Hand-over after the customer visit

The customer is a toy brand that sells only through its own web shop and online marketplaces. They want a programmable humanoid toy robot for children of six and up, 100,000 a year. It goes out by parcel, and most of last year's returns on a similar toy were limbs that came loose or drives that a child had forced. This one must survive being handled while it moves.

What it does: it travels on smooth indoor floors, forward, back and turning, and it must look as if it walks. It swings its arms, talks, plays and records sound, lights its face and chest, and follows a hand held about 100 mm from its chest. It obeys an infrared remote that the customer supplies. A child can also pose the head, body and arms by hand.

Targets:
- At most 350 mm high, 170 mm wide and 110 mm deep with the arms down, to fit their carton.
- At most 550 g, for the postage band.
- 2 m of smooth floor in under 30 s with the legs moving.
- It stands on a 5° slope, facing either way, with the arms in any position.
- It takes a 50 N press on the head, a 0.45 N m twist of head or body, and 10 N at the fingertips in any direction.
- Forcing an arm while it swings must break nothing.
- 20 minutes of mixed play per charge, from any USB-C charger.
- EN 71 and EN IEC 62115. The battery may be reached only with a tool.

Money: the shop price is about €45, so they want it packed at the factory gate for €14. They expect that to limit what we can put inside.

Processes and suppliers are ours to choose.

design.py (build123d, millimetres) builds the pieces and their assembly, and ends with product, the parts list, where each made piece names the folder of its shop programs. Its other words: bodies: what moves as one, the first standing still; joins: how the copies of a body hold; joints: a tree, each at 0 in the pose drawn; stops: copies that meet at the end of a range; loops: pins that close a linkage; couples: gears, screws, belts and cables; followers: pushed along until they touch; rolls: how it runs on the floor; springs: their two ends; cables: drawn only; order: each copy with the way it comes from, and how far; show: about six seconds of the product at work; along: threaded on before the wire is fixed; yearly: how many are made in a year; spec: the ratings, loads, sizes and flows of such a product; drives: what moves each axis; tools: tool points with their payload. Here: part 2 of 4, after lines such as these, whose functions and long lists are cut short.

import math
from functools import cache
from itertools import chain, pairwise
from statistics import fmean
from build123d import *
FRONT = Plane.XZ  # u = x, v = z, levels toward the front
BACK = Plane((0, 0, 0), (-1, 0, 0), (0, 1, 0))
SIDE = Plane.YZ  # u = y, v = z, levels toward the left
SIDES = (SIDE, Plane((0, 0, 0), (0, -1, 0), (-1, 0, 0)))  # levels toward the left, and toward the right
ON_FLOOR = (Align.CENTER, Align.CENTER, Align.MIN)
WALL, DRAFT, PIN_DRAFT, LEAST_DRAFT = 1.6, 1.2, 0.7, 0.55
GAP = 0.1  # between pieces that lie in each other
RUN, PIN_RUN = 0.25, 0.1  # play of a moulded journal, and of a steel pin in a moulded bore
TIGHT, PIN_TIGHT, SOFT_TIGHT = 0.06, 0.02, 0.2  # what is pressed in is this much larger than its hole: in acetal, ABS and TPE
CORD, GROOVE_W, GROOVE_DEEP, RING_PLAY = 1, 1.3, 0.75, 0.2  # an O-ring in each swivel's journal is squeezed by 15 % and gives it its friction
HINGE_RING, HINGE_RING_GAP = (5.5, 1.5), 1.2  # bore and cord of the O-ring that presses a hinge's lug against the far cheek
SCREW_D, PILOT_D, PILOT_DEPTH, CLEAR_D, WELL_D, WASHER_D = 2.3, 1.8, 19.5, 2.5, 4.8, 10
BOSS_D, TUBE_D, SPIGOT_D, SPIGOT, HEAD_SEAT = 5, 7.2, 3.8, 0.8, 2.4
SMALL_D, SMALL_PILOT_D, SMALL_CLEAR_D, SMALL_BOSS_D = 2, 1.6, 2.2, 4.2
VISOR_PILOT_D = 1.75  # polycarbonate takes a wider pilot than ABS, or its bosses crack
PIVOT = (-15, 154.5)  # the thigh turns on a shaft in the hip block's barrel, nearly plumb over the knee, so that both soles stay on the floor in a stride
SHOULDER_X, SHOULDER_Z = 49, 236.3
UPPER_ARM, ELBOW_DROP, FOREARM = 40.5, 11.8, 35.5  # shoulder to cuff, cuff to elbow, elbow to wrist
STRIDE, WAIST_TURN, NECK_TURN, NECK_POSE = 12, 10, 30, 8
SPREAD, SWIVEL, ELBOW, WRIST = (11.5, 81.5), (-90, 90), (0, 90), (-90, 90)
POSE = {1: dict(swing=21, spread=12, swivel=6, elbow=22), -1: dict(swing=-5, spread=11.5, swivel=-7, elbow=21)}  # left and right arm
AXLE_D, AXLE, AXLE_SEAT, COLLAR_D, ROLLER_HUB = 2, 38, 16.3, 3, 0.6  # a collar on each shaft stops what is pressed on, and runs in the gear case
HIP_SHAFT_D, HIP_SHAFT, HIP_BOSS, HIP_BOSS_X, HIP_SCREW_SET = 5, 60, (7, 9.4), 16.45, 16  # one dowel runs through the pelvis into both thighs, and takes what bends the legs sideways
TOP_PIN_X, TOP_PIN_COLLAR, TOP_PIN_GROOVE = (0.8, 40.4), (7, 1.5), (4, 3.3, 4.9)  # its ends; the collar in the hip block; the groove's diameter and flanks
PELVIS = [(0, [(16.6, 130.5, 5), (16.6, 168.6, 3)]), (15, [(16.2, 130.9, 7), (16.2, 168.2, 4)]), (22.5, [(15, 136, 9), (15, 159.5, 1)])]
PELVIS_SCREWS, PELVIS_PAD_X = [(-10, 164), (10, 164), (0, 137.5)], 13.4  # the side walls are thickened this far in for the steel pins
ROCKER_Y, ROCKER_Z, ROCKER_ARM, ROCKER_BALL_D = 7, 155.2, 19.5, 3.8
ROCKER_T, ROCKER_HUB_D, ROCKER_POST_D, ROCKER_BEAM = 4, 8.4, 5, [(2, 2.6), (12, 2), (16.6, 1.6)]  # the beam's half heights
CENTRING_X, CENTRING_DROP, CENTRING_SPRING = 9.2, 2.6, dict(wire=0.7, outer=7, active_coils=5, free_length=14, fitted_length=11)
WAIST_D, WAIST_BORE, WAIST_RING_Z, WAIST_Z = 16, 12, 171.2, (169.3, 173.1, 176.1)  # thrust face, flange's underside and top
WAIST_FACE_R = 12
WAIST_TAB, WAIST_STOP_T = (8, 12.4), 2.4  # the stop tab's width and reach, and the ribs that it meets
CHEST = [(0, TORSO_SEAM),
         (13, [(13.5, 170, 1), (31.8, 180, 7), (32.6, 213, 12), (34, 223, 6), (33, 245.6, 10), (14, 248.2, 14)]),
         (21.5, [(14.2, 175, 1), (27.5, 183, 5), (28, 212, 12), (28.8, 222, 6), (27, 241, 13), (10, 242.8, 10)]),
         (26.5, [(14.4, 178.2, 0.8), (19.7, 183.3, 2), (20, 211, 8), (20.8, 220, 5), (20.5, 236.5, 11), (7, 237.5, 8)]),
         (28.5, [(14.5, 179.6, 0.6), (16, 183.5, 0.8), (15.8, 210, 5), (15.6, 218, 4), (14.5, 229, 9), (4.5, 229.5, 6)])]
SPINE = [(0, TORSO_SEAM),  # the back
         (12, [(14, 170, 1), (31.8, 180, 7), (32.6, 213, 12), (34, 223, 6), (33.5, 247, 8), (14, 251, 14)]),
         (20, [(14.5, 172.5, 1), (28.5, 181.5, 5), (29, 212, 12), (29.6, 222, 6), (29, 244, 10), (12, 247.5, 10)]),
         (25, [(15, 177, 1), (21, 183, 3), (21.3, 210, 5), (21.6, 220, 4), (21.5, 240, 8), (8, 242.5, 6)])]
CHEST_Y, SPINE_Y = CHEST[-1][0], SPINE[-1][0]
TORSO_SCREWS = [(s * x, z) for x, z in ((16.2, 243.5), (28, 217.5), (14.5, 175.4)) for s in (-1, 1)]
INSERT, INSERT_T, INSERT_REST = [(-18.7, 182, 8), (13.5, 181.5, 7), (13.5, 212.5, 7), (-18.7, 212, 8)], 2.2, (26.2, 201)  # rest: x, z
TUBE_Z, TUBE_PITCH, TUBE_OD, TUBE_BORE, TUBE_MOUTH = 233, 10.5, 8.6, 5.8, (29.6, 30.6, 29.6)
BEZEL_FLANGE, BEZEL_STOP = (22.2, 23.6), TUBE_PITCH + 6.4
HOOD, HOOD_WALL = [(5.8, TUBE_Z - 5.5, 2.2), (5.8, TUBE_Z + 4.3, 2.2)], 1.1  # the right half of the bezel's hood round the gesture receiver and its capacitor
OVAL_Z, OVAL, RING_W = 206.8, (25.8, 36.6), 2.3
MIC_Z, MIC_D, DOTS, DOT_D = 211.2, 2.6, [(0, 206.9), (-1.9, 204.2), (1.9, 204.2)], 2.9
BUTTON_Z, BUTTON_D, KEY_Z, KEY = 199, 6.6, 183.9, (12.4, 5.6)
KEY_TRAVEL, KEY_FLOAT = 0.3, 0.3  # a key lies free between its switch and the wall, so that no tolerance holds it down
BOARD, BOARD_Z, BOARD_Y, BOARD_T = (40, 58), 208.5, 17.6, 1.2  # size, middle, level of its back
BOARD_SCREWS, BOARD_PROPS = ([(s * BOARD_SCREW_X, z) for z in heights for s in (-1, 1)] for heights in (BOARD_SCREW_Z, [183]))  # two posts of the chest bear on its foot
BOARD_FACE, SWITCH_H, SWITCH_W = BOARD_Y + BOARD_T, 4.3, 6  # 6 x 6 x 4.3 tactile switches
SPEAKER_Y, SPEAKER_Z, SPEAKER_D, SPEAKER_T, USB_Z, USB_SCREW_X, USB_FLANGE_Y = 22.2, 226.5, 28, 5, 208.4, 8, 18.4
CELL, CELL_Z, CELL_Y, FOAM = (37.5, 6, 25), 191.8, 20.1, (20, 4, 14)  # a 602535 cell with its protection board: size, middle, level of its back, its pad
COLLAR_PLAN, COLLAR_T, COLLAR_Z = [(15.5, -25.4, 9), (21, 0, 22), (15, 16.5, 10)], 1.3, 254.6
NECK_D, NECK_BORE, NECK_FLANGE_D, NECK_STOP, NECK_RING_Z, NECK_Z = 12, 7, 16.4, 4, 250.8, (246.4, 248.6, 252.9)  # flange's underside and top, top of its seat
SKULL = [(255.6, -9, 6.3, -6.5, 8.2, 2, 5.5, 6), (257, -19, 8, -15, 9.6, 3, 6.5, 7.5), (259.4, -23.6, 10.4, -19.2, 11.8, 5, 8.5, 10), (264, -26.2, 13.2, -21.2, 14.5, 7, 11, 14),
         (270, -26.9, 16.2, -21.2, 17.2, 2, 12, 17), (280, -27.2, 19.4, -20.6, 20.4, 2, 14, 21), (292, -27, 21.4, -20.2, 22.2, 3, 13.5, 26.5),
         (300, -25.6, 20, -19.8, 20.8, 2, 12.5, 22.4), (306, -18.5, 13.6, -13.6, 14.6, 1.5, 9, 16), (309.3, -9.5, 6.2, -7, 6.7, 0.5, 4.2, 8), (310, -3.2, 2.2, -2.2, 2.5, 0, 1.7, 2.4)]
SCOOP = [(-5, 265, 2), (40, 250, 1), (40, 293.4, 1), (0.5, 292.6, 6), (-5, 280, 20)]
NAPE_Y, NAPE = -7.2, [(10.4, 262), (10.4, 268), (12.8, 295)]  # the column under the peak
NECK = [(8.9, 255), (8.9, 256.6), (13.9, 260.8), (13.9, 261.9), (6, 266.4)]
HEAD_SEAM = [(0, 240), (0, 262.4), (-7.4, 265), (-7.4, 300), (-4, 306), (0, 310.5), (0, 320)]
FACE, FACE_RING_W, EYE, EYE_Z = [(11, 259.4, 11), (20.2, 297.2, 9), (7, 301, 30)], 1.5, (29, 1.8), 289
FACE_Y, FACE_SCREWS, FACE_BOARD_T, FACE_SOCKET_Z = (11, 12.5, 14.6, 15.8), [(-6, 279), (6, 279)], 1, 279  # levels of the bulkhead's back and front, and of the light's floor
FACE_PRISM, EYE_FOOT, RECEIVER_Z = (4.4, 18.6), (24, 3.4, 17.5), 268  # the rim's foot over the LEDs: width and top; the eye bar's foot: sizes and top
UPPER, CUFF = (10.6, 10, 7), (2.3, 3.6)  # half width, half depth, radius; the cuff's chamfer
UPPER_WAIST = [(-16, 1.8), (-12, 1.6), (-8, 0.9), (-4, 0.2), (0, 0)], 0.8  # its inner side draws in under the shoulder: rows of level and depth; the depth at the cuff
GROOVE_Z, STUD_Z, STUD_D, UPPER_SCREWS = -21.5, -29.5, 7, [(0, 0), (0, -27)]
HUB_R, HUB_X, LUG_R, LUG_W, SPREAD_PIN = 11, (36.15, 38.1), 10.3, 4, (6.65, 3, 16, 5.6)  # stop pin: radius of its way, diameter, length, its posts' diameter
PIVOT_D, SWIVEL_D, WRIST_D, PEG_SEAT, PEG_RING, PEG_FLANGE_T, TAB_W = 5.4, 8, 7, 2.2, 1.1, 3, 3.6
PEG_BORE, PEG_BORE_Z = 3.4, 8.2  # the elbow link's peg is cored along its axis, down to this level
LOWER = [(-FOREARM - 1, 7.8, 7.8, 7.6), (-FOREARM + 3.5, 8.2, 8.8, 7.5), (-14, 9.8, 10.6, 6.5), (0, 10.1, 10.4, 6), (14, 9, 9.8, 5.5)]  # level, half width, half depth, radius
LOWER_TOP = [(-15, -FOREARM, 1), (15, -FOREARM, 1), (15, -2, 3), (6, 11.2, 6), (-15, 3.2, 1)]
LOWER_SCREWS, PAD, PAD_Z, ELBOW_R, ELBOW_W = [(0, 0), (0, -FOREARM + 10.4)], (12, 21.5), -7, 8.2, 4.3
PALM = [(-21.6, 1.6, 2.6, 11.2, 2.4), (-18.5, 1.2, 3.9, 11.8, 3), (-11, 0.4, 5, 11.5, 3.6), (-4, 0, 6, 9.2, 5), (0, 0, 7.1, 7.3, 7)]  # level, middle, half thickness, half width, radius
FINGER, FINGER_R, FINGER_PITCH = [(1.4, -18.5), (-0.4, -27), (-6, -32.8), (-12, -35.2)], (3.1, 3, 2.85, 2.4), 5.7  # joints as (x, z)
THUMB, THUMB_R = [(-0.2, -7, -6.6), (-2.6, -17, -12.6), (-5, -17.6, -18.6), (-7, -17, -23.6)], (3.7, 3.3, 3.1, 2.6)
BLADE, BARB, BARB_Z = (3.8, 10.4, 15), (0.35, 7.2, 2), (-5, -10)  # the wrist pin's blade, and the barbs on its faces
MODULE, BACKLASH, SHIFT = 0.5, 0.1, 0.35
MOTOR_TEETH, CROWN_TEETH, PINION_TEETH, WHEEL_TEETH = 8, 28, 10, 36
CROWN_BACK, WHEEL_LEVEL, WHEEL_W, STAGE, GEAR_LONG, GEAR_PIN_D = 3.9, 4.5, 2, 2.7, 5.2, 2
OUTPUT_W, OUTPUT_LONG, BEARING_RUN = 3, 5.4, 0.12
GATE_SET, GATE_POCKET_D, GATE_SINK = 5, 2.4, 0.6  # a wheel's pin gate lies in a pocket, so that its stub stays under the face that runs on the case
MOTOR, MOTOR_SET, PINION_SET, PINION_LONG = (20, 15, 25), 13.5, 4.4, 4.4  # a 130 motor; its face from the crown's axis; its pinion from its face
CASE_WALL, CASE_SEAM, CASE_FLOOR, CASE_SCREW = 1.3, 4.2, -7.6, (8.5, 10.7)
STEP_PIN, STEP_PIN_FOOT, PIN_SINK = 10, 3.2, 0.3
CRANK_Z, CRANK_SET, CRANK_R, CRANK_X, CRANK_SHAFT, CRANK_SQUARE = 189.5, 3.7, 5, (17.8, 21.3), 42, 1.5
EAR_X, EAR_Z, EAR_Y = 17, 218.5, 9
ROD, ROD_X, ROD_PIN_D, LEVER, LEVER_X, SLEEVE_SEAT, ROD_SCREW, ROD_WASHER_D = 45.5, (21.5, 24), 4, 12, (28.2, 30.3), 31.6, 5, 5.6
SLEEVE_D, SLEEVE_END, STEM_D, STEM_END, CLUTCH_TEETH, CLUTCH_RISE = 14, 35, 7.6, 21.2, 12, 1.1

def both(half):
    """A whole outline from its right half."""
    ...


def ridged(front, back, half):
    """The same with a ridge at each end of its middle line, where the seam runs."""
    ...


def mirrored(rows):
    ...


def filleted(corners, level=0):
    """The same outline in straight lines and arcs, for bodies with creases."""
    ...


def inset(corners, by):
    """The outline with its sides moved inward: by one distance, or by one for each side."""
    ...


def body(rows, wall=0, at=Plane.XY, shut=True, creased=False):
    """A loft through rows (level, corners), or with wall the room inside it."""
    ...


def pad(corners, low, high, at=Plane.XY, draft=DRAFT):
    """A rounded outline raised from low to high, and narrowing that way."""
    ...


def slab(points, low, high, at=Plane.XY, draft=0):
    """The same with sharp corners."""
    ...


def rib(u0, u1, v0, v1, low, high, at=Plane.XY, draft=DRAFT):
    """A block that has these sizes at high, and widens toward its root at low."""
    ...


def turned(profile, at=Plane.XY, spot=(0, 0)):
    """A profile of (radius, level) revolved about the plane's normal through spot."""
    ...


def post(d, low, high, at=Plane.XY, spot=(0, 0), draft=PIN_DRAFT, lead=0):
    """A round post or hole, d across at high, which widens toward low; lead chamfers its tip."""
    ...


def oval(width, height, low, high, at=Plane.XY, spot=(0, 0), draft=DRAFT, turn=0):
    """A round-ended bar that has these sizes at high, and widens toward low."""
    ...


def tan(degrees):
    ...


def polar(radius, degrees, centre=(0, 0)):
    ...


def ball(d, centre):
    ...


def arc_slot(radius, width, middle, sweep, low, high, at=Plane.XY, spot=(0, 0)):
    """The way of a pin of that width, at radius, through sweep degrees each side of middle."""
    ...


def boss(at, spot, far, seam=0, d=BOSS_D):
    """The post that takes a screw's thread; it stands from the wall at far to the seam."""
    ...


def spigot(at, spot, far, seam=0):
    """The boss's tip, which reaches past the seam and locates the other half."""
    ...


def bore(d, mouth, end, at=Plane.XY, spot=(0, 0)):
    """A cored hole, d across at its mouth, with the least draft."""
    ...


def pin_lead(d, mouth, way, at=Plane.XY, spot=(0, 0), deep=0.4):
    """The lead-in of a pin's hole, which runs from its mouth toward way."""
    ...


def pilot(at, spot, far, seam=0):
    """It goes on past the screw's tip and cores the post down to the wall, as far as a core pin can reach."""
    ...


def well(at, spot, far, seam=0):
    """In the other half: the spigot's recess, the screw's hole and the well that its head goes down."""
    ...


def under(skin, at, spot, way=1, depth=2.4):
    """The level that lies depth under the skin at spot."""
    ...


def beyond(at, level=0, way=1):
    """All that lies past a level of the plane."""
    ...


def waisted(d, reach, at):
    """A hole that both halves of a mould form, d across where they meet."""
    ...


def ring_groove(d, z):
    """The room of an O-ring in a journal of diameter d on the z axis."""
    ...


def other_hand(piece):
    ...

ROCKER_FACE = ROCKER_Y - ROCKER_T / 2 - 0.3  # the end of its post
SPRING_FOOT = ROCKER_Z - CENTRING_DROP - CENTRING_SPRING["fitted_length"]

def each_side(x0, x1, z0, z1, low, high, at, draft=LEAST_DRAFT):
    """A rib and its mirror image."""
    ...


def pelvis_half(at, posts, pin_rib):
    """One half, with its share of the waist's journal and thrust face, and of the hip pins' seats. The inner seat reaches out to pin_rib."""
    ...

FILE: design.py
def make_pelvis_front():
    """Side cores form the holes that the hip shaft is pressed through."""
    y, z = PIVOT
    posts = [*(boss(FRONT, spot, 25) for spot in PELVIS_SCREWS), *each_side(PELVIS_PAD_X, 20, z - 6, z + 4.6, 25, -y - 4.6, FRONT)]
    with BuildPart() as half:
        add(pelvis_half(FRONT, posts, TOP_PIN_GROOVE[1] - GAP))
        add([spigot(FRONT, spot, 25) for spot in PELVIS_SCREWS])
        add([pilot(FRONT, spot, under(body(mirrored(PELVIS), at=FRONT, creased=True), FRONT, spot)) for spot in PELVIS_SCREWS], mode=Mode.SUBTRACT)
        add(post(HIP_SHAFT_D - PIN_TIGHT, -20, 20, SIDE, PIVOT, draft=0), mode=Mode.SUBTRACT)
    return half.part


def make_pelvis_back():
    """It carries the rocker's post and the springs' shelves; its ribs reach into the hip pins' grooves."""
    (width, reach), r, spot = WAIST_TAB, CENTRING_SPRING["outer"] / 2, (0, ROCKER_Z)
    posts = [*(boss(BACK, spot, 25, d=TUBE_D) for spot in PELVIS_SCREWS), post(ROCKER_POST_D + 1.4, 25, ROCKER_Y + ROCKER_T / 2 + 0.3, BACK, spot),
             *each_side(3, 15, SPRING_FOOT - 1.3, SPRING_FOOT - 0.05, 25, ROCKER_Y - r, BACK), *each_side(CENTRING_X - 0.6, CENTRING_X + 0.6, SPRING_FOOT - 0.5, SPRING_FOOT + 3, 25, ROCKER_Y + r + 0.2, BACK)]
    with BuildPart() as half:
        add(pelvis_half(BACK, posts, TOP_PIN_GROOVE[2] - GAP))
        add(post(ROCKER_POST_D, ROCKER_Y + ROCKER_T, ROCKER_FACE, BACK, spot, LEAST_DRAFT, lead=0.3))
        add(rib(-width, width, WAIST_Z[1] + 0.4, WAIST_Z[2] - 0.3, WAIST_D / 2 - 1, reach, BACK, LEAST_DRAFT) & rib(-width / 2, width / 2, 160, 180, 0, reach, BACK, WAIST_TURN))
        add([*(well(BACK, spot, 25) for spot in PELVIS_SCREWS), pilot(BACK, spot, PELVIS[-1][0] - WALL, ROCKER_FACE)], mode=Mode.SUBTRACT)
    return half.part


def make_rocker():
    """A see-saw between the tails of the hip blocks: it sends one thigh back as the other comes forward. A spring stands under each arm."""
    with BuildPart() as rocker:
        with BuildSketch():
            Polygon(*((x, y) for x, y, _ in both([*((x, -half, 0) for x, half in ROCKER_BEAM), *((x, half, 0) for x, half in ROCKER_BEAM[::-1])])), align=None)
            with GridLocations(2 * CENTRING_X, 1, 2, 1):
                Rectangle(CENTRING_SPRING["outer"] + 0.4, CENTRING_DROP, align=(Align.CENTER, Align.MAX))
        extrude(amount=ROCKER_T / 2, both=True)
        Cylinder(ROCKER_HUB_D / 2, ROCKER_T + 0.4)
        with GridLocations(2 * CENTRING_X, 1, 2, 1):
            Box(4, CENTRING_DROP + 2, 3, align=(Align.CENTER, Align.MAX, Align.CENTER))
        Cylinder(1.5, 2 * ROCKER_ARM, rotation=(0, 90, 0))
        add([ball(ROCKER_BALL_D, (s * ROCKER_ARM, 0, 0)) for s in (-1, 1)])
        Cylinder((ROCKER_POST_D + RUN) / 2, 2 * ROCKER_T, mode=Mode.SUBTRACT)
    return rocker.part


# ---------------------------------------------------------------- torso

SHOULDER = (0, SHOULDER_Z)
TUBES = [((k - 1) * TUBE_PITCH, TUBE_Z) for k in range(3)]
CHEST_INSIDE = CHEST_Y - WALL
KEY_BACK = CHEST_INSIDE - KEY_FLOAT - 1.1
EARS = [(s * EAR_X, EAR_Z) for s in (-1, 1)]
USB_SCREWS = [(s * USB_SCREW_X, USB_Z) for s in (-1, 1)]


@cache
def chest_body(wall=0):
    return body(mirrored(CHEST), wall, FRONT, False)


@cache
def spine_body(wall=0):
    return body(mirrored(SPINE), wall, BACK, False)


@cache
def torso_body(wall=0):
    """Chest and back as one solid."""
    faces = [*chest_body(wall).faces(), *spine_body(wall).faces()]
    return Solid(Shell([face for face in faces if abs(face.center().Y) > 1])).fix()


def insert_window(more=0):
    return pad(inset(INSERT, -more), INSERT_REST[0] + 0.3, 45, SIDE, PIN_DRAFT)


def torso_half(at, skin, posts):
    """One half with these posts, its share of the shoulder, neck and waist bearings, and the windows for the side inserts.
    A buttressed blade behind each window bears the insert."""
    low, flange, seat = NECK_Z
    outer_seat = [(4, 27), (HUB_R + 1.3, 27), (HUB_R + 1.3, 35), (HUB_R + 0.5, HUB_X[0] - 0.45), (4, HUB_X[0] - 0.25)]
    rest_x, rest_z = INSERT_REST
    ribs = [rib(*sorted((s * (rest_x - 1.3), s * (rest_x - 0.2))), rest_z - 2.5, rest_z + 2.5, 25, -1, at, LEAST_DRAFT) for s in (-1, 1)]
    ribs += [rib(*sorted((s * (BOARD[0] / 2 + 0.6), s * (rest_x - 0.8))), rest_z - 1, rest_z + 1, 28, 10.4, at, LEAST_DRAFT) for s in (-1, 1)]
    rings = [rib(*sorted((s * (SLEEVE_SEAT + GAP), s * 40)), SHOULDER_Z - 8.6, SHOULDER_Z + 8.6, 25, -1, at, LEAST_DRAFT) for s in (-1, 1)]
    rings += [rib(-9, 9, flange + GAP + 0.1, 255, 25, -1, at, LEAST_DRAFT), rib(-10.5, 10.5, 168, WAIST_Z[1] - GAP, 25, -1, at, LEAST_DRAFT)]
    with BuildPart() as half:
        add(skin())
        add([turned(outer_seat, side, SHOULDER) & beyond(at) for side in SIDES])
        add(turned([(4, 250), (9.6, 250), (9.4, seat - 0.1), (4, seat)]) & beyond(at))
        add(turned([(4, WAIST_Z[0] - 0.05), (WAIST_FACE_R, WAIST_Z[0] + 0.05), (WAIST_FACE_R, WAIST_Z[0] + 1.4), (4, WAIST_Z[0] + 1.4)]) & beyond(at))
        add(skin(WALL).cut(*posts, *ribs, *rings), mode=Mode.SUBTRACT)
        add([post(SLEEVE_D + RUN, 28, 40, side, SHOULDER, draft=0) for side in SIDES], mode=Mode.SUBTRACT)
        add([post(NECK_D + RING_PLAY, low - 1, seat + 1, draft=0), post(WAIST_D + RING_PLAY, 167, WAIST_Z[2], draft=0)], mode=Mode.SUBTRACT)
        add([insert_window(GAP), other_hand(insert_window(GAP))], mode=Mode.SUBTRACT)
    return half.part


def chest_openings():
    width, height = OVAL
    return [*(post(TUBE_OD + 0.2, 20, 32, FRONT, spot) for spot in TUBES), oval(width + 2 * GAP, height + 2 * GAP, 30, 24, FRONT, (0, OVAL_Z), draft=0),
            oval(KEY[0] + 2 * RUN, KEY[1] + 2 * RUN, 30, 25.2, FRONT, (0, KEY_Z), draft=0)]


def make_torso_front():
    posts = [*(boss(FRONT, spot, 30) for spot in TORSO_SCREWS), *(post(2.6, 30, BOARD_FACE, FRONT, spot) for spot in BOARD_PROPS)]
    posts += [post(2.6, 30, BEZEL_FLANGE[1], FRONT, (s * BEZEL_STOP, TUBE_Z)) for s in (-1, 1)]
    with BuildPart() as half:
        add(torso_half(FRONT, chest_body, posts))
        add([spigot(FRONT, spot, 30) for spot in TORSO_SCREWS])
        add([pilot(FRONT, spot, under(chest_body(), FRONT, spot)) for spot in TORSO_SCREWS], mode=Mode.SUBTRACT)
        add([*chest_openings(), post(NECK_FLANGE_D + 0.6, NECK_Z[0], NECK_Z[1] + GAP, draft=0)], mode=Mode.SUBTRACT)
    return half.part


def spine_openings():
    """Screw wells, the speaker's holes and the USB socket's mouth."""
    holes = [(0, SPEAKER_Z), *(polar(r, 360 * k / count, (0, SPEAKER_Z)) for r, count in ((4.5, 6), (9, 12)) for k in range(count))]
    return [*(well(BACK, spot, 30) for spot in TORSO_SCREWS), *(post(1.8, 27, SPINE_Y - WALL - 0.4, BACK, spot) for spot in holes),
            oval(9.3, 3.6, 27, SPINE_Y - WALL - 0.4, BACK, (0, USB_Z))]


def make_torso_back():
    width, depth, height = CELL
    seat = [(SPEAKER_D / 2 - 1.2, 26), (SPEAKER_D / 2 - 1.1, SPEAKER_Y), (SPEAKER_D / 2 + 0.05, SPEAKER_Y), (SPEAKER_D / 2 + 0.15, SPEAKER_Y - 2.4),
            (SPEAKER_D / 2 + 1.2, SPEAKER_Y - 2.4), (SPEAKER_D / 2 + 1.3, 26)]
    posts = [*(boss(BACK, spot, 30, d=TUBE_D) for spot in TORSO_SCREWS), *(boss(BACK, spot, 30, EAR_Y + 1.5, SMALL_BOSS_D) for spot in EARS),
             *(boss(BACK, spot, 30, USB_FLANGE_Y, SMALL_BOSS_D) for spot in USB_SCREWS), turned(seat, BACK, (0, SPEAKER_Z))]
    posts += [rib(x - 0.5, x + 0.5, CELL_Z - 9, CELL_Z + 9, 30, CELL_Y, BACK) for x in (-10, 0, 10)]
    posts += [rib(*sorted((s * (width / 2 + 0.3), s * (width / 2 + 1.4))), CELL_Z - 7, CELL_Z + 6, 30, CELL_Y - depth, BACK, PIN_DRAFT) for s in (-1, 1)]
    posts += [rib(-7, 7, CELL_Z - height / 2 - 1.4, CELL_Z - height / 2 - 0.3, 30, CELL_Y - depth + 1, BACK, PIN_DRAFT)]
    posts += [rib(-15, 15, CELL_Z + height / 2 + 0.3, CELL_Z + height / 2 + 1.4, 30, CELL_Y - depth + 1, BACK, PIN_DRAFT)]
    posts += [rib(x - 1.2, x + 1.2, CELL_Z + height / 2 + 1, z - 1, 30, USB_FLANGE_Y, BACK, PIN_DRAFT) for x, z in USB_SCREWS]
    tab = Vector(WAIST_TAB[0] / 2, WAIST_TAB[1]).rotate(Axis.Z, -WAIST_TURN).X + 0.05
    posts += [rib(*sorted((s * tab, s * (tab + WAIST_STOP_T))), 168, WAIST_Z[2], 30, WAIST_D / 2 + 0.6, BACK, LEAST_DRAFT) for s in (-1, 1)]
    posts += [rib(-NECK_STOP / 2, NECK_STOP / 2, NECK_Z[0], 255, 30, NECK_D / 2 + 0.5, BACK, LEAST_DRAFT)]
    with BuildPart() as half:
        add(torso_half(BACK, spine_body, posts))
        add([bore(SMALL_PILOT_D, EAR_Y + 1.5, SPINE_Y - 2.2, BACK, spot) for spot in EARS], mode=Mode.SUBTRACT)
        add([bore(SMALL_PILOT_D, USB_FLANGE_Y, SPINE_Y - 1, BACK, spot) for spot in USB_SCREWS], mode=Mode.SUBTRACT)
        add(spine_openings(), mode=Mode.SUBTRACT)
    return half.part


@cache
def make_left_insert():
    """Its rib rests on the torso's blade; a tongue at top and bottom hooks behind the torso's wall."""
    (_, low, _), _, (_, high, _), _ = INSERT
    rest_x, rest_z = INSERT_REST
    with BuildPart() as insert:
        add(insert_window() & torso_body())
        add(rib(-7, 7, low - 1.4, high + 2, 40, 22, SIDE, 0) & torso_body(WALL + GAP))
        add(torso_body(INSERT_T) - rib(-7, 7, low - 3, high + 3, 40, 22, SIDE, 0), mode=Mode.SUBTRACT)
        add(torso_body(WALL + 1.3), mode=Mode.SUBTRACT)
        add(rib(-14, 13, rest_z - 0.55, rest_z + 0.55, 40, rest_x + GAP, SIDE, LEAST_DRAFT) & torso_body(WALL / 2))
    return insert.part


def make_right_insert():
    return other_hand(make_left_insert())


def collar_half(at, skin):
    """The collar lies on the torso"""
    seat = NECK_Z[2] + 0.02  # it passes a press on the head straight down to the torso's neck
    rise = [(4, 240), (15.5, 240), (15.5, 248), (12.6, COLLAR_Z - 1.5), (11.6, COLLAR_Z), (4, COLLAR_Z)]
    with BuildPart() as collar:
        add(pad(both(COLLAR_PLAN), 236, 258) & skin(-COLLAR_T))
        add(turned(rise) & beyond(at))
        add(skin(-0.05), mode=Mode.SUBTRACT)
        add([turned([(4, 240), (9.95, 240), (9.8, seat - 0.1), (4, seat)]), post(NECK_D + 0.6, 240, 260, draft=0)], mode=Mode.SUBTRACT)
    return collar.part


def make_collar_front():
    return collar_half(FRONT, chest_body)


def make_collar_back():
    return collar_half(BACK, spine_body)


def make_tube_bezel():
    """The three sensor tubes. Behind the middle one a closed hood reaches down to the main board, and keeps the emitters' stray light from the receiver."""
    back, front = BEZEL_FLANGE
    with BuildPart() as bezel:
        add(oval(2 * BEZEL_STOP + 3, TUBE_OD + 0.8, back, front, FRONT, (0, TUBE_Z)))
        add([pad(both(HOOD), back, end, FRONT) for end in (front, BOARD_FACE + GAP)])
        add(pad(inset(both(HOOD), HOOD_WALL), BOARD_FACE, back, FRONT, LEAST_DRAFT), mode=Mode.SUBTRACT)
        for spot, mouth in zip(TUBES, TUBE_MOUTH):
            add(post(TUBE_OD, front - 0.1, mouth, FRONT, spot, lead=0.6))
            add(post(TUBE_BORE - 0.2, mouth + 1, back - 1, FRONT, spot), mode=Mode.SUBTRACT)
    return bezel.part


def make_light_ring():
    width, height = OVAL
    spot, rounding = (0, OVAL_Z), 0.6
    with BuildPart() as ring:
        add(oval(width + 3, height + 1.4, CHEST_INSIDE - 1.2, CHEST_INSIDE, FRONT, spot))
        add(oval(width - 0.1, height - 0.1, CHEST_INSIDE - 0.1, CHEST_Y + 0.5, FRONT, spot))
        chamfer(ring.edges().group_by(Axis.Y)[0], rounding)
        add(oval(width - 2 * RING_W, height - 2 * RING_W, 24, 30, FRONT, spot), mode=Mode.SUBTRACT)
    return ring.part


def make_oval_panel():
    """Four tabs lie on the back of the light ring."""
    width, height = (size - 2 * RING_W - 2 * GAP for size in OVAL)
    ring_back, spot = CHEST_INSIDE - 1.2, (0, OVAL_Z)
    with BuildPart() as panel:
        add(oval(width, height, ring_back - 1.2, CHEST_Y + 0.4, FRONT, spot))
        chamfer(panel.edges().group_by(Axis.Y)[0], 0.5)
        add(oval(width - 2.8, height - 2.8, 22, CHEST_INSIDE, FRONT, spot), mode=Mode.SUBTRACT)
        add([rib(x - 1.2, x + 1.8, z - 1.5, z + 1.5, ring_back - 1.2, ring_back, FRONT, LEAST_DRAFT) for x in (-width / 2 - 0.6, width / 2) for z in (OVAL_Z - 3.7, OVAL_Z + 3.7)])
        add([post(MIC_D, 24, 30, FRONT, (0, MIC_Z), draft=0), post(BUTTON_D + 2 * RUN, 24, 30, FRONT, (0, BUTTON_Z), draft=0)], mode=Mode.SUBTRACT)
        add([post(DOT_D, 30, CHEST_Y + 0.1, FRONT, dot) for dot in DOTS], mode=Mode.SUBTRACT)
    return panel.part


def make_power_key():
    width, height = KEY
    with BuildPart() as key:
        add(oval(width - 0.1, height - 0.1, KEY_BACK, CHEST_Y + 1.4, FRONT))
        chamfer(key.edges().group_by(Axis.Y)[0], 0.5)
        add(rib(-width / 2 - 1.6, width / 2 + 1.6, -1, 2, KEY_BACK, CHEST_INSIDE - KEY_FLOAT, FRONT, 0))
        add(oval(width - 2.6, height - 2.6, 24, CHEST_Y - 0.1, FRONT), mode=Mode.SUBTRACT)
        add(rib(-1, 1, -1.8, 1.8, CHEST_Y, BOARD_FACE + SWITCH_H, FRONT))
    return key.part


def make_round_button():
    with BuildPart() as button:
        with BuildSketch(Plane.XY):
            with BuildLine():
                r, foot = BUTTON_D / 2, KEY_FLOAT - CHEST_INSIDE
                Polyline((0, -CHEST_Y - 2), (0, -BOARD_FACE - SWITCH_H), (1.4, -BOARD_FACE - SWITCH_H), (1.5, -KEY_BACK),
                         (r + 1, -KEY_BACK), (r + 1, foot), (r, foot), (r - 0.05, -CHEST_Y - 0.7))
                TangentArc((0, -CHEST_Y - 2), (r - 0.05, -CHEST_Y - 0.7), tangent=(1, 0))
            make_face()
        revolve(axis=Axis.Y)
    return button.part


def circuit_board(corners, thickness, holes):
    with BuildPart() as board:
        with BuildSketch():
            add(Face(filleted(corners)))
            with Locations(*holes):
                Circle(SMALL_CLEAR_D / 2, mode=Mode.SUBTRACT)
        extrude(amount=thickness)
    return board.part


BOARD_OUTLINE = both([(BOARD[0] / 2, s * BOARD[1] / 2, 4) for s in (-1, 1)])


def make_main_board():
    return circuit_board(BOARD_OUTLINE, BOARD_T, [(x, z - BOARD_Z) for x, z in BOARD_SCREWS])

# ---------------------------------------------------------------- head


@cache
def skull_body(wall=0):
    rows = [(z, both([(cx / 2, front, 0.6 * cx), (cx, cy, 0.22 * cx), (w, mid, 0.6 * w), (nx, ny, 0.9 * nx)])) for z, front, cx, cy, w, mid, nx, ny in SKULL]
    return body(rows, wall)


def neck_body(wall=0):
    neck = [*((r - 2 * wall, z) for r, z in NECK[1:-1]), tuple(v - wall for v in NECK[-1])] if wall else NECK
    return turned([(0, neck[0][1] - 0.3), (neck[0][0] - 2.6, neck[0][1] - 0.3), *neck, (0, neck[-1][1])])


@cache
def head_body(wall=0):
    """Skull with the scoop under its peak, nape column and neck; with wall, the room inside."""
    with BuildPart() as head:
        add(skull_body(wall))
        add(pad(inset(SCOOP, -wall), -30, 30, SIDE, draft=0), mode=Mode.SUBTRACT)
        add(turned([(0, NAPE[0][1]), *((r - wall, z) for r, z in NAPE), (0, NAPE[-1][1])], spot=(0, NAPE_Y)))
        add(neck_body(wall))
    return head.part


def head_side(way):
    """All that lies behind (1) or before (-1) the head's seam."""
    return slab([*HEAD_SEAM, (way * 80, HEAD_SEAM[-1][1]), (way * 80, HEAD_SEAM[0][1])], -60, 60, SIDE)


def neck_journal():
    low, flange, _ = NECK_Z
    return turned([(0, low), (NECK_FLANGE_D / 2, low + 0.15), (NECK_FLANGE_D / 2, flange - 0.05), (NECK_D / 2, flange), (NECK_D / 2, 256), (0, 256)]) - ring_groove(NECK_D, NECK_RING_Z)


def face_prism(less, low, high=32):
    return pad(inset(both(FACE), less), low, high, FRONT, draft=-0.6)


def socket_window(half_width, low, high):
    """The way of the face's socket through the bulkhead, or of its pins through the light's floor."""
    return rib(-half_width, half_width, FACE_SOCKET_Z - 2.7 - half_width, FACE_SOCKET_Z + 2.7 + half_width, high, low, FRONT)


def make_head_front():
    back, front, *_ = FACE_Y
    top = FACE[-1][1] + 2
    bulkhead = slab([(-32, 250), (8, 250), (8, 258.6), (-back, 259), (-back, top), (-32, top + 0.4)], -30, 30, SIDE)
    with BuildPart() as half:
        add(head_body())
        add(neck_journal())
        add(skull_body(WALL) - bulkhead, mode=Mode.SUBTRACT)
        add(neck_body(WALL), mode=Mode.SUBTRACT)
        add(head_side(-1), mode=Mode.INTERSECT)
        add([face_prism(-GAP, front), post(NECK_BORE, 240, 259, draft=0)], mode=Mode.SUBTRACT)
        add([socket_window(2.6, back - 1, front + 1), *(post(CLEAR_D, back - 1, front + 1, FRONT, spot, draft=0) for spot in FACE_SCREWS)], mode=Mode.SUBTRACT)
    return half.part


def head_wells():
    end, seat = FACE_Y[0] + 1, FACE_Y[0] - WALL
    return [turned([(0, end), (SMALL_CLEAR_D / 2, end), (SMALL_CLEAR_D / 2, seat), (2.1, seat), (2.4, -14), (0, -14)], FRONT, spot) for spot in FACE_SCREWS]


def make_head_back():
    """The faces of the notch in its flange lie flat on the torso's stop."""
    apex = (0, -(NECK_STOP / 2 + 0.02) / math.sin(math.radians(NECK_TURN)))
    notch = [apex, *(polar(NECK_FLANGE_D, 90 + s * NECK_TURN, apex) for s in (-1, 1))]
    with BuildPart() as half:
        add(head_body())
        add(neck_journal())
        add(head_body(WALL), mode=Mode.SUBTRACT)
        add(head_side(1), mode=Mode.INTERSECT)
        add([post(6.6, -12, FACE_Y[0], FRONT, spot) & head_body(WALL / 2) for spot in FACE_SCREWS])
        add([*head_wells(), post(NECK_BORE, 240, 259, draft=0)], mode=Mode.SUBTRACT)
        add(slab(notch, 240, NECK_Z[1] + 0.02) - post(NECK_D + 0.4, 230, 260, draft=0), mode=Mode.SUBTRACT)
    return half.part


FACE_BOARD_FACE = FACE_Y[1] + FACE_BOARD_T
LIGHT_FEET = [(0, FACE[0][1] + FACE_PRISM[0] / 2), (0, FACE[-1][1] - FACE_PRISM[0] / 2)]  # at chin and brow, between two LEDs
FACE_BOARD_OUTLINE = [(x, z - FACE_SOCKET_Z, r) for x, z, r in inset(both(FACE), GAP)]


def eye_bar(more, low):
    return oval(EYE[0] + more, EYE[1] + more, low, 28, FRONT, (0, EYE_Z), draft=LEAST_DRAFT)


def eye_block(more, low, high, longer=0):
    """The eye bar's foot, or with more the room and the screens round it."""
    long, wide, _ = EYE_FOOT
    return rib(-long / 2 - longer, long / 2 + longer, EYE_Z - wide / 2 - more, EYE_Z + wide / 2 + more, low, high, FRONT, LEAST_DRAFT)


def make_face_light():
    """A milky tray whose rim is the face's outline. A ring of LEDs shines straight into the rim's wide foot, which tapers up to it."""
    (*_, back, floor), (foot, top) = FACE_Y, FACE_PRISM
    rim = [(floor, foot), (top, FACE_RING_W), (32, FACE_RING_W - 0.15)]
    with BuildPart() as light:
        add(face_prism(0, back))
        add(body([(level, inset(both(FACE), less)) for level, less in rim], at=FRONT, creased=True), mode=Mode.SUBTRACT)
        add(skull_body(-0.15), mode=Mode.INTERSECT)
        add([post(d, back + 0.1, FACE_BOARD_FACE, FRONT, spot) for d, spots in ((BOSS_D + 2, FACE_SCREWS), (2.2, LIGHT_FEET)) for spot in spots])
        add([post(BOSS_D, back - 2, floor + 1, FRONT, spot, draft=0) for spot in FACE_SCREWS], mode=Mode.SUBTRACT)
        add([socket_window(1.8, back - 2, floor + 1), eye_block(1.7, back - 1, floor + 1, 0.4), rib(-4, 4, RECEIVER_Z - 2.8, RECEIVER_Z + 2.8, floor + 1, back - 1, FRONT)], mode=Mode.SUBTRACT)
    return light.part


def make_eye_light():
    """A milky blade over its own two LEDs; it stands on the board by two feet."""
    back, (long, _, top) = FACE_Y[2], EYE_FOOT
    with BuildPart() as eye:
        add(eye_bar(-0.3, top) & skull_body(-0.15))
        add(eye_block(0, top, back))
        add([rib(x - 0.7, x + 0.7, EYE_Z - 1, EYE_Z + 1, back + 0.1, FACE_BOARD_FACE, FRONT) for x in (1 - long / 2, long / 2 - 1)])
    return eye.part


def make_visor():
    """Two ribs hold the eye bar down and screen it from the outline's light. The infrared receiver looks through the smoked plastic."""
    (*_, back, floor), top = FACE_Y, EYE_FOOT[2] + GAP
    with BuildPart() as visor:
        add(face_prism(FACE_RING_W + GAP, back))
        add(skull_body(), mode=Mode.INTERSECT)
        add(skull_body(WALL).cut(*(post(BOSS_D + 0.8, 30, floor, FRONT, spot) for spot in FACE_SCREWS), eye_block(1.4, 30, back - 1)), mode=Mode.SUBTRACT)
        add([post(BOSS_D - RUN, floor + 1, FACE_BOARD_FACE + GAP, FRONT, spot, lead=0.3) for spot in FACE_SCREWS])
        add([eye_bar(0, back), eye_block(GAP, back - 1, top, 1), *(bore(VISOR_PILOT_D, FACE_BOARD_FACE, 24, FRONT, spot) for spot in FACE_SCREWS)], mode=Mode.SUBTRACT)
    return visor.part


def make_face_board():
    return circuit_board(FACE_BOARD_OUTLINE, FACE_BOARD_T, [(x, z - FACE_SOCKET_Z) for x, z in FACE_SCREWS])


# ---------------------------------------------------------------- arms
# The left arm's pieces, each built hanging straight down from its own pivot.

STOP_WAY = -100  # the direction of the spread's stop pin from the pivot, with the arm hanging
STOP_SPOT = polar(SPREAD_PIN[0], STOP_WAY)


def clutch_teeth(low, high):
    """A ring of face teeth, with their roots at low and their tips at high."""
    inner, outer, half = STEM_D / 2 + 0.6, SLEEVE_D / 2 - 0.2, 180 / CLUTCH_TEETH
    root = low - math.copysign(0.2, high - low)
    ends = [Wire.make_polygon([(r, s * r * tan(share * half), z) for s, share, z in ((-1, 0.86, root), (1, 0.86, root), (1, 0.18, high), (-1, 0.18, high))]) for r in (inner, outer)]
    return [Rot(0, 0, 2 * half * k) * Solid.make_loft(ends, ruled=True) for k in range(CLUTCH_TEETH)]


@cache
def make_shoulder_hub():
    """Disc, toothed face and stem on the swing axis, with the lug that the upper arm spreads on. Its origin is in the robot's middle."""
    inner, outer = HUB_X
    pivot, (way, d, *_) = (SHOULDER_X, 0), SPREAD_PIN
    sweep = (SPREAD[1] - SPREAD[0]) / 2 - math.degrees((RUN - 0.02) / way)  # the slot's ends stop the spread
    with BuildPart() as hub:
        add(turned([(0, inner), (HUB_R, inner), (HUB_R, outer - 0.8), (HUB_R - 0.6, outer - 0.2), (0, outer)], SIDE))
        for way_out in (1, -1):
            add(slab([(inner + 1, -8), (SHOULDER_X, -8), (SHOULDER_X, 8), (inner + 1, 8)], 0, way_out * (LUG_W - 0.3), FRONT, DRAFT))
            add(post(2 * LUG_R - 0.2, 0, way_out * (LUG_W - 0.2), FRONT, pivot, DRAFT))
            add(post(PIVOT_D + 3, 0, way_out * LUG_W, FRONT, pivot))
            recess = [(PIVOT_D / 2 + 1.7, way_out * 1.2), (LUG_R - 1.7, way_out * 1.2), (LUG_R - 1.6, way_out * 5), (PIVOT_D / 2 + 1.6, way_out * 5)]
            add(turned(recess, FRONT, pivot), mode=Mode.SUBTRACT)
            add(rib(outer + 0.1, outer + 6, -6.2, 6.2, way_out * 5, way_out * 1.2, FRONT), mode=Mode.SUBTRACT)
        add(waisted(PIVOT_D + 0.15, 5, FRONT.shift_origin((SHOULDER_X, 0, 0))), mode=Mode.SUBTRACT)
        add(arc_slot(way, d + 2 * RUN, STOP_WAY + fmean(SPREAD), sweep, -5, 5, FRONT, pivot), mode=Mode.SUBTRACT)
        add(post(STEM_D - 0.2, inner + 0.5, STEM_END, SIDE, lead=0.3, draft=LEAST_DRAFT))
        add([SIDE * tooth for tooth in clutch_teeth(inner, inner - CLUTCH_RISE)])
        add(bore(PILOT_D, STEM_END, inner + 0.5, SIDE), mode=Mode.SUBTRACT)
    return hub.part


def rock(crank):
    """The direction of a sleeve's lever, for a crank pin in that direction; both count from aft toward up."""
    y, z = polar(CRANK_R, crank, (0, CRANK_Z - SHOULDER_Z))
    span = math.hypot(y, z)
    return math.degrees(math.atan2(z, y) + math.acos((span**2 + LEVER**2 - ROD**2) / (2 * span * LEVER)))


CRANK = min(range(-90, 90), key=lambda crank: abs(rock(crank + 180) - rock(crank) - POSE[1]["swing"] + POSE[-1]["swing"]))
CRANKS = {1: CRANK, -1: CRANK + 180}
LEVER_SET = rock(CRANK) + POSE[1]["swing"]  # the lever's direction when the arm hangs straight
for s in POSE:
    POSE[s]["swing"] = LEVER_SET - rock(CRANKS[s])


@cache
def make_left_clutch_sleeve():
    """Turns in the torso's wall. Its teeth let a forced arm click round, so that the gears never bear more than the clutch."""
    back, front = LEVER_X
    pin = polar(LEVER, LEVER_SET)
    with BuildPart() as sleeve:
        with BuildSketch(SIDE.offset(back)):
            with Locations(polar(LEVER / 2, LEVER_SET)):
                SlotCenterToCenter(LEVER, 6, LEVER_SET)
        extrude(amount=front - back)
        add(post(SLEEVE_D + 2.4, back, SLEEVE_SEAT - GAP, SIDE))
        add(post(SLEEVE_D - 0.1, front - 0.1, SLEEVE_END, SIDE))
        add([SIDE * Rot(0, 0, 180 / CLUTCH_TEETH) * tooth for tooth in clutch_teeth(SLEEVE_END, SLEEVE_END + CLUTCH_RISE)])
        add(post(ROD_WASHER_D, back + 0.1, ROD_X[1] + GAP, SIDE, pin))
        add(post(ROD_PIN_D - RUN, ROD_X[1] + 1, ROD_X[0] - GAP, SIDE, pin, draft=0, lead=0.3))
        add(bore(SMALL_PILOT_D, ROD_X[0] - GAP, back - 0.2, SIDE, pin), mode=Mode.SUBTRACT)
        add(post(STEM_D + 0.15, 40, back - 1, SIDE), mode=Mode.SUBTRACT)
    return sleeve.part


def make_right_clutch_sleeve():
    return other_hand(make_left_clutch_sleeve())


def upper_section(wall=0, waist=0):
    w, d, r = UPPER
    return inset([(w - 0.3, -d, r), (w, 0, 0), (w - 0.3, d, r), (0.3 - w + waist, d, r), (waist - w, 0, 0), (0.3 - w + waist, -d, r)], wall)


def upper_bar(wall=0):
    """From the chamfered cuff up to the pivot."""
    (rows, low), (cuff, rise) = UPPER_WAIST, CUFF
    return body([(-UPPER_ARM, inset(upper_section(wall, low), cuff)), *((z, upper_section(wall, waist)) for z, waist in [(rise - UPPER_ARM, low), *rows])], creased=True)


@cache
def upper_body(at, wall=0):
    """One half of the bar, whose top is round about the pivot."""
    section = upper_section(wall)
    with BuildPart() as upper:
        add(upper_bar(wall))
        revolve(Face(filleted([*section[:3], (0, section[2][1], 0), (0, section[0][1], 0)])), Axis.Y.reverse(), 180)
        add(slab([(-15, wall - UPPER_ARM), (15, wall - UPPER_ARM), (15, 15), (-15, 15)], 0, 12, at, PIN_DRAFT), mode=Mode.INTERSECT)
    return upper.part


def peg_bearing(floor):
    """The levels between which a peg's flange turns, above the limb's end at floor."""
    return floor + PEG_SEAT, floor + PEG_SEAT + PEG_FLANGE_T + 0.4


def shoulder_fork(at, outward, more=0):
    mouth = [(outward * u, v - more) for u, v in ((-15, -8.3), (-6, -8.3), (15, -3), (15, 15), (-15, 15))][::outward]
    return [slab(mouth, -1, LUG_W + more, at, LEAST_DRAFT), post(2 * (LUG_R + more) + 0.5, -1, LUG_W + more, at)]


def upper_half(at, outward, posts, cheek):
    """One half; outward is +1 if the plane's u points away from the torso, and cheek is the level of the pad round the pivot and of the stop pin's post.
    The pin is pressed into the front half, and slides into the back one."""
    (seat, roof), (u, v), (_, d, long, thick) = peg_bearing(-UPPER_ARM), STOP_SPOT, SPREAD_PIN
    stop, (play, end) = (outward * u, v), (-PIN_TIGHT, 0) if at is FRONT else (0.03, 0.3)
    ribs = [rib(-15, 15, -50, seat - 0.1, 12, 0, at, LEAST_DRAFT), rib(-15, 15, roof + 0.1, roof + PEG_SEAT + 0.1, 12, 0, at, LEAST_DRAFT)]
    with BuildPart() as half:
        add(upper_body(at))
        add(rib(-15, 15, GROOVE_Z - 0.3, GROOVE_Z + 0.3, 12, -1, at, 0) - upper_bar(0.4), mode=Mode.SUBTRACT)
        add(post(STUD_D, 9, UPPER[0] + 0.8, SIDE, (0, STUD_Z), draft=12) & beyond(at))
        add(upper_body(at, WALL).cut(*posts, *ribs, post(TUBE_D + 1.4, 12, cheek, at), post(thick, 12, cheek, at, stop)), mode=Mode.SUBTRACT)
        add(shoulder_fork(at, outward), mode=Mode.SUBTRACT)
        add(post(SWIVEL_D + RING_PLAY, -50, roof + PEG_SEAT + 0.8, draft=0), mode=Mode.SUBTRACT)
        add([post(d + play, 0, long / 2 + end, at, stop, draft=0), pin_lead(d, cheek, 1, at, stop)], mode=Mode.SUBTRACT)
    return half.part


@cache
def make_left_upper_arm_front():
    seat, roof = peg_bearing(-UPPER_ARM)
    stops = [rib(*sorted((s * 6.1, s * 12)), seat - 1, roof + 1, 12, TAB_W / 2, FRONT, LEAST_DRAFT) for s in (-1, 1)]
    with BuildPart() as half:
        add(upper_half(FRONT, 1, [boss(FRONT, UPPER_SCREWS[1], 12), *stops], LUG_W + HINGE_RING_GAP))
        add([post(PIVOT_D - 0.15, LUG_W + 2, -LUG_W, FRONT, lead=0.3), spigot(FRONT, UPPER_SCREWS[1], 12)])
        add([pilot(FRONT, UPPER_SCREWS[0], 8.6, -LUG_W), pilot(FRONT, UPPER_SCREWS[1], 8.6)], mode=Mode.SUBTRACT)
    return half.part


def upper_wells():
    seat = LUG_W + WALL
    return [turned([(0, 0), (CLEAR_D / 2, 0), (CLEAR_D / 2, seat), (WELL_D / 2, seat), (WELL_D / 2 + 0.1, 12), (0, 12)], BACK), well(BACK, UPPER_SCREWS[1], 12)]


@cache
def make_left_upper_arm_back():
    with BuildPart() as half:
        add(upper_half(BACK, -1, [boss(BACK, UPPER_SCREWS[1], 12, d=TUBE_D)], LUG_W))
        add(upper_wells(), mode=Mode.SUBTRACT)
    return half.part


def make_right_upper_arm_front():
    return other_hand(make_left_upper_arm_front())


def make_right_upper_arm_back():
    return other_hand(make_left_upper_arm_back())


def flanged_peg(d, foot, floor, flange_r, top, ring):
    """A peg from foot to top, with a flange that lies on the bearing above floor and an O-ring's groove at the level ring."""
    seat = peg_bearing(floor)[0] + 0.1
    rise = [(d / 2, seat), (flange_r, seat + 0.05), (flange_r, seat + PEG_FLANGE_T - 0.05), (d / 2, seat + PEG_FLANGE_T)]
    return turned([(0, foot), (d / 2, foot), *rise, (d / 2, top - 0.3), (d / 2 - 0.3, top), (0, top + 0.1)]) - ring_groove(d, ring)


SWIVEL_RING_Z = peg_bearing(ELBOW_DROP)[1] + PEG_RING + 0.1
PEG_TOP = SWIVEL_RING_Z + 1.6


@cache
def make_elbow_link():
    """The ring's groove is in the peg's upper bearing, where a push on the hand hardly bends it."""
    seat = peg_bearing(ELBOW_DROP)[0]
    tab = [(4.8, seat + 0.2), (6.9, seat + 0.2), (7.6, seat + 1.4), (7.6, seat + PEG_FLANGE_T), (4.8, seat + PEG_FLANGE_T)]
    with BuildPart() as link:
        for way in (1, -1):
            add(post(2 * ELBOW_R - 0.2, 0, way * (ELBOW_W - 0.2), SIDE, draft=DRAFT))
            add(post(PIVOT_D + 3, 0, way * ELBOW_W, SIDE))
        add(flanged_peg(SWIVEL_D, ELBOW_R - 1.6, ELBOW_DROP, 5.8, PEG_TOP, SWIVEL_RING_Z))
        add(slab(tab, -TAB_W / 2, TAB_W / 2, SIDE))
        for way in (1, -1):
            add(turned([(PIVOT_D / 2 + 1.6, way * 1.2), (ELBOW_R - 1.7, way * 1.2), (ELBOW_R - 1.6, way * 5), (PIVOT_D / 2 + 1.55, way * 5)], SIDE), mode=Mode.SUBTRACT)
        add([waisted(PIVOT_D + 0.15, 5, SIDE), bore(PEG_BORE, PEG_TOP + 1, PEG_BORE_Z)], mode=Mode.SUBTRACT)
    return link.part


@cache
def lower_body(wall=0):
    """The forearm's +x half; with wall, the room inside it."""
    rows = [(z, ridged(-d - 0.1, d + 0.1, [(w, -d, r), (w, d, r)])) for z, w, d, r in LOWER]
    with BuildPart() as lower:
        add(body(rows, wall, creased=True))
        add(pad(inset(LOWER_TOP, wall), 0, 15, SIDE, draft=3), mode=Mode.INTERSECT)
    return lower.part


def elbow_fork(more=0):
    """Its two faces stop the link's peg when the arm is straight and when it is bent square."""
    stop = SWIVEL_D / 2 + more
    return [slab([(-15, -stop), (stop, -stop), (stop, 15), (-15, 15)], ELBOW_W + more, -1, SIDE, -LEAST_DRAFT), post(2 * (ELBOW_R + more) + 0.4, -1, ELBOW_W + more, SIDE)]


def lower_half(posts, cheek):
    seat = peg_bearing(-FOREARM)[0]
    with BuildPart() as half:
        add(lower_body())
        add(lower_body(WALL).cut(*posts, rib(-15, 15, -50, seat - 0.1, 12, 0, SIDE, LEAST_DRAFT), post(TUBE_D + 1.4, 12, cheek, SIDE)), mode=Mode.SUBTRACT)
        add([*elbow_fork(), post(WRIST_D + RING_PLAY, -50, seat + 1, draft=0)], mode=Mode.SUBTRACT)
    return half.part


@cache
def make_left_outer_forearm():
    width, length = PAD
    with BuildPart() as half:
        add(lower_half([boss(SIDE, LOWER_SCREWS[1], 12)], ELBOW_W + HINGE_RING_GAP))
        add(oval(width + 1.6, length + 1.6, 7.5, 10.7, SIDE, (0, PAD_Z), draft=8) - lower_body(WALL / 2))
        add(oval(width, length, 10.5, 11.7, SIDE, (0, PAD_Z), draft=15))
        add([post(PIVOT_D - 0.15, ELBOW_W + 2, -ELBOW_W, SIDE, lead=0.3), spigot(SIDE, LOWER_SCREWS[1], 12)])
        add([pilot(SIDE, LOWER_SCREWS[0], 9.5, -ELBOW_W), pilot(SIDE, LOWER_SCREWS[1], 7.4)], mode=Mode.SUBTRACT)
    return half.part


def lower_wells():
    seat = ELBOW_W + WALL
    return [turned([(0, 0), (CLEAR_D / 2, 0), (CLEAR_D / 2, seat), (WELL_D / 2, seat), (WELL_D / 2 + 0.1, 12), (0, 12)], SIDE), well(SIDE, LOWER_SCREWS[1], 12)]


@cache
def make_right_inner_forearm():
    seat, roof = peg_bearing(-FOREARM)
    stops = [rib(*sorted((s * 4.9, s * 12)), seat - 1, roof, 12, TAB_W / 2, SIDE, LEAST_DRAFT) for s in (-1, 1)]
    with BuildPart() as half:
        add(lower_half([boss(SIDE, LOWER_SCREWS[1], 12, d=TUBE_D), *stops], ELBOW_W))
        add(lower_wells(), mode=Mode.SUBTRACT)
    return half.part


def make_right_outer_forearm():
    return other_hand(make_left_outer_forearm())


def make_left_inner_forearm():
    return other_hand(make_right_inner_forearm())


def blade(less):
    thick, wide, long = (size - less for size in BLADE)
    return pad([(thick / 2, -wide / 2, 1.4), (thick / 2, wide / 2, 1.4), (-thick / 2, wide / 2, 1.4), (-thick / 2, -wide / 2, 1.4)], 0, -long - 10 * less, draft=0.6)


@cache
def make_wrist_pin():
    """Its barbed blade is pressed into the hand; its origin is the hand's."""
    (seat, roof), (rise, wide, long), face = peg_bearing(0), BARB, BLADE[0] / 2
    with BuildPart() as pin:
        add(blade(0))
        add([slab([(0.2 - face, z - long), (face - 0.2, z - long), (face + rise, z), (-face - rise, z)], -wide / 2, wide / 2, FRONT) for z in BARB_Z])
        add(flanged_peg(WRIST_D, 0, 0, 4.6, roof + 0.2, PEG_RING))
        add(rib(-TAB_W / 2, TAB_W / 2, seat + 0.2, seat + PEG_FLANGE_T, 3.8, 5.9, SIDE, 0))
        add(oval(2.6, 1.8, -8, 0, SIDE, (0, seat + PEG_FLANGE_T / 2)), mode=Mode.SUBTRACT)
    return pin.part


def digit(joints, radii):
    """A finger or thumb: round-ended bones from joint to joint, with a crease at each knuckle."""
    bones = []
    for k, (a, b) in enumerate(pairwise(map(Vector, joints))):
        length, start, end = (b - a).length, radii[k] - 0.12, radii[k + 1] + 0.04
        tip = end if k == len(radii) - 2 else 0.75 * end
        with BuildPart() as bone:
            with BuildSketch(Plane.XZ):
                with BuildLine():
                    Polyline((0.5, length + tip), (0, length + tip), (0, -1.2), (start - 0.9, -1.2), (start, 1.2), (end, length - 1))
                    TangentArc((end, length - 1), (0.5, length + tip), tangent=(end - start - 0.15, length - 2.2))
                make_face()
            revolve()
        bones.append(Plane(a, z_dir=b - a) * Rot(0, 0, 40) * bone.part)
    return bones[0].fuse(*bones[1:])


@cache
def make_left_hand():
    palm = [(z, [(x + u, v, r) for u, v, _ in both([(w, -d, r), (w, d, r)])]) for z, x, w, d, r in PALM]
    finger = digit([(x, 0, z) for x, z in FINGER], FINGER_R)
    with BuildPart() as hand:
        add(body(palm))
        for k in range(4):
            add(Pos(0, (k - 1.5) * FINGER_PITCH, 0) * finger)
        add(digit(THUMB, THUMB_R))
        add(blade(SOFT_TIGHT), mode=Mode.SUBTRACT)
    return hand.part


def make_right_hand():
    return other_hand(make_left_hand())


# ---------------------------------------------------------------- gear trains
# A train is built with its output on the z axis, its motor toward +y, and its gears above z = 0.


def teeth(count, shift, turn):
    """The outline of an involute gear with a tooth in the direction turn."""
    pitch = MODULE * count / 2
    base, root, tip = pitch * math.cos(math.radians(20)), pitch + MODULE * (shift - 1.25), pitch + MODULE * (shift + (1 if count > 12 else 0.85))
    involute = lambda r: math.degrees(math.sqrt(max((r / base) ** 2 - 1, 0)) - math.acos(min(base / r, 1)))
    half = lambda r: math.degrees((MODULE * (math.pi / 2 + 2 * shift * tan(20)) - BACKLASH / 2) / (2 * pitch)) + involute(pitch) - involute(r)
    foot = max(base, root)
    edges = []
    for k in range(count):
        middle = turn + 360 * k / count
        up, down = ([polar(r, middle + s * half(r)) for r in (foot, (foot + tip) / 2, tip)] for s in (-1, 1))
        floor = [polar(root, middle + half(foot)), polar(root, middle + 360 / count - half(foot))]
        trough = [down[0], *floor, polar(foot, middle + 360 / count - half(foot))] if foot > root else floor
        edges += [Edge.make_three_point_arc(*up), Edge.make_line(up[2], down[2]), Edge.make_three_point_arc(*down[::-1]), *(Edge.make_line(a, b) for a, b in pairwise(trough))]
    return Face(Wire(edges))


def gear_bore(d, low, high):
    """A bore with a lead-in at each end."""
    return turned([(0, low - 1), (d / 2 + 1.25, low - 1), (d / 2, low + 0.25), (d / 2, high - 0.25), (d / 2 + 1.25, high + 1), (0, high + 1)])


def gate_pocket():
    return post(GATE_POCKET_D, -0.1, GATE_SINK, spot=(GATE_SET, 0), draft=15)


@cache
def make_motor_pinion():
    with BuildPart() as pinion:
        extrude(teeth(MOTOR_TEETH, SHIFT, 0), PINION_LONG)
        with Locations((0, 0, PINION_LONG)):
            Hole((AXLE_D - TIGHT) / 2)
    return pinion.part


CROWN_TIP = MODULE * (MOTOR_TEETH / 2 + SHIFT - 0.85)
CROWN_ROOT, CROWN_HUB = CROWN_TIP + 2 * MODULE, -1


@cache
def make_crown_gear():
    pitch, step = MODULE * CROWN_TEETH / 2, 360 / CROWN_TEETH
    ends = [Wire.make_polygon([(r, s * w, z) for s, w, z in ((-1, root, CROWN_ROOT + 0.1), (1, root, CROWN_ROOT + 0.1), (1, tip, CROWN_TIP), (-1, tip, CROWN_TIP))])
            for r, root, tip in ((pitch - 0.1, 0.46, 0.2), (pitch + 1.1, 0.66, 0.14))]
    with BuildPart() as crown:
        with Locations((0, 0, CROWN_ROOT)):
            Cylinder(pitch + 1.25, CROWN_BACK - CROWN_ROOT, align=ON_FLOOR)
        add([Rot(0, 0, 90 + step * (k + 0.5)) * Solid.make_loft(ends, ruled=True) for k in range(CROWN_TEETH)])
        add(post(4, CROWN_BACK, CROWN_HUB))
        extrude(Pos(0, 0, CROWN_BACK) * teeth(PINION_TEETH, SHIFT, 90), WHEEL_LEVEL + STAGE - CROWN_BACK)
        add(gear_bore(GEAR_PIN_D + GAP, CROWN_HUB, WHEEL_LEVEL + STAGE), mode=Mode.SUBTRACT)
    return crown.part


@cache
def make_step_gear():
    with BuildPart() as gear:
        extrude(teeth(WHEEL_TEETH, -SHIFT, 90 + 180 / WHEEL_TEETH), WHEEL_W)
        extrude(Pos(0, 0, WHEEL_W) * teeth(PINION_TEETH, SHIFT, 90), GEAR_LONG - WHEEL_W)
        add([gear_bore(GEAR_PIN_D + GAP, 0, GEAR_LONG), gate_pocket()], mode=Mode.SUBTRACT)
    return gear.part


@cache
def make_output_gear():
    with BuildPart() as gear:
        extrude(teeth(WHEEL_TEETH, -SHIFT, 90 + 180 / WHEEL_TEETH), OUTPUT_W)
        add(post(3.8, OUTPUT_W - 0.1, OUTPUT_LONG))
        add([gear_bore(AXLE_D - TIGHT, 0, OUTPUT_LONG), gate_pocket()], mode=Mode.SUBTRACT)
    return gear.part


WHEEL_ROOM = MODULE * (WHEEL_TEETH / 2 + 1) + 0.2
CASE_HALF = MOTOR[0] / 2 + 0.1


def case_screws(case):
    return [(s * CASE_SCREW[0], case["crown"] + CASE_SCREW[1]) for s in (-1, 1)]


def pin_foot(case):
    """The crown's pin is shut in between a blind hole of each half."""
    return case["lid"] + PIN_SINK - case["pin"]


def case_plan(case, more, low=-WHEEL_ROOM):
    """The outline of the room in a gear case, or with more its outside."""
    top, r = case["crown"] + MOTOR_SET + MOTOR[2] + 0.1, WHEEL_ROOM if low < 0 else 5
    return inset(both([(WHEEL_ROOM + 0.2, low, r), (CASE_HALF, case["crown"] + 6, 0), (CASE_HALF, top, 0.4)]), -more)


def motor_seat(case):
    """The room of the motor's two bearing bosses, open toward the lid, and of its leads."""
    face = case["crown"] + MOTOR_SET
    return [pad([(-w, -w, w), (w, -w, w), (w + 0.2, 20, 0), (-w - 0.2, 20, 0)], -a, -b, FRONT, draft=0)
            for w, a, b in ((3.05, face - 2.5, face + 1), (5.1, face + MOTOR[2] - 1, face + MOTOR[2] + 3))]


def case_half(case, floor, low):
    """A tray from the seam to floor, with the wall that the motor's face lies on and the screws' posts."""
    face, way = case["crown"] + MOTOR_SET, math.copysign(1, floor - CASE_SEAM)
    posts = [post(SMALL_BOSS_D + 0.2, floor + way, CASE_SEAM, spot=spot) for spot in case_screws(case)]
    wall = rib(-15, 15, face - 1.3, face - 0.15, floor + way, CASE_SEAM, draft=LEAST_DRAFT)
    with BuildPart() as half:
        add(pad(case_plan(case, CASE_WALL + 0.13, low), CASE_SEAM, floor + way * CASE_WALL, draft=LEAST_DRAFT))
        add(pad(case_plan(case, 0.13, low), CASE_SEAM, floor, draft=LEAST_DRAFT).cut(*posts, wall), mode=Mode.SUBTRACT)
    return half.part
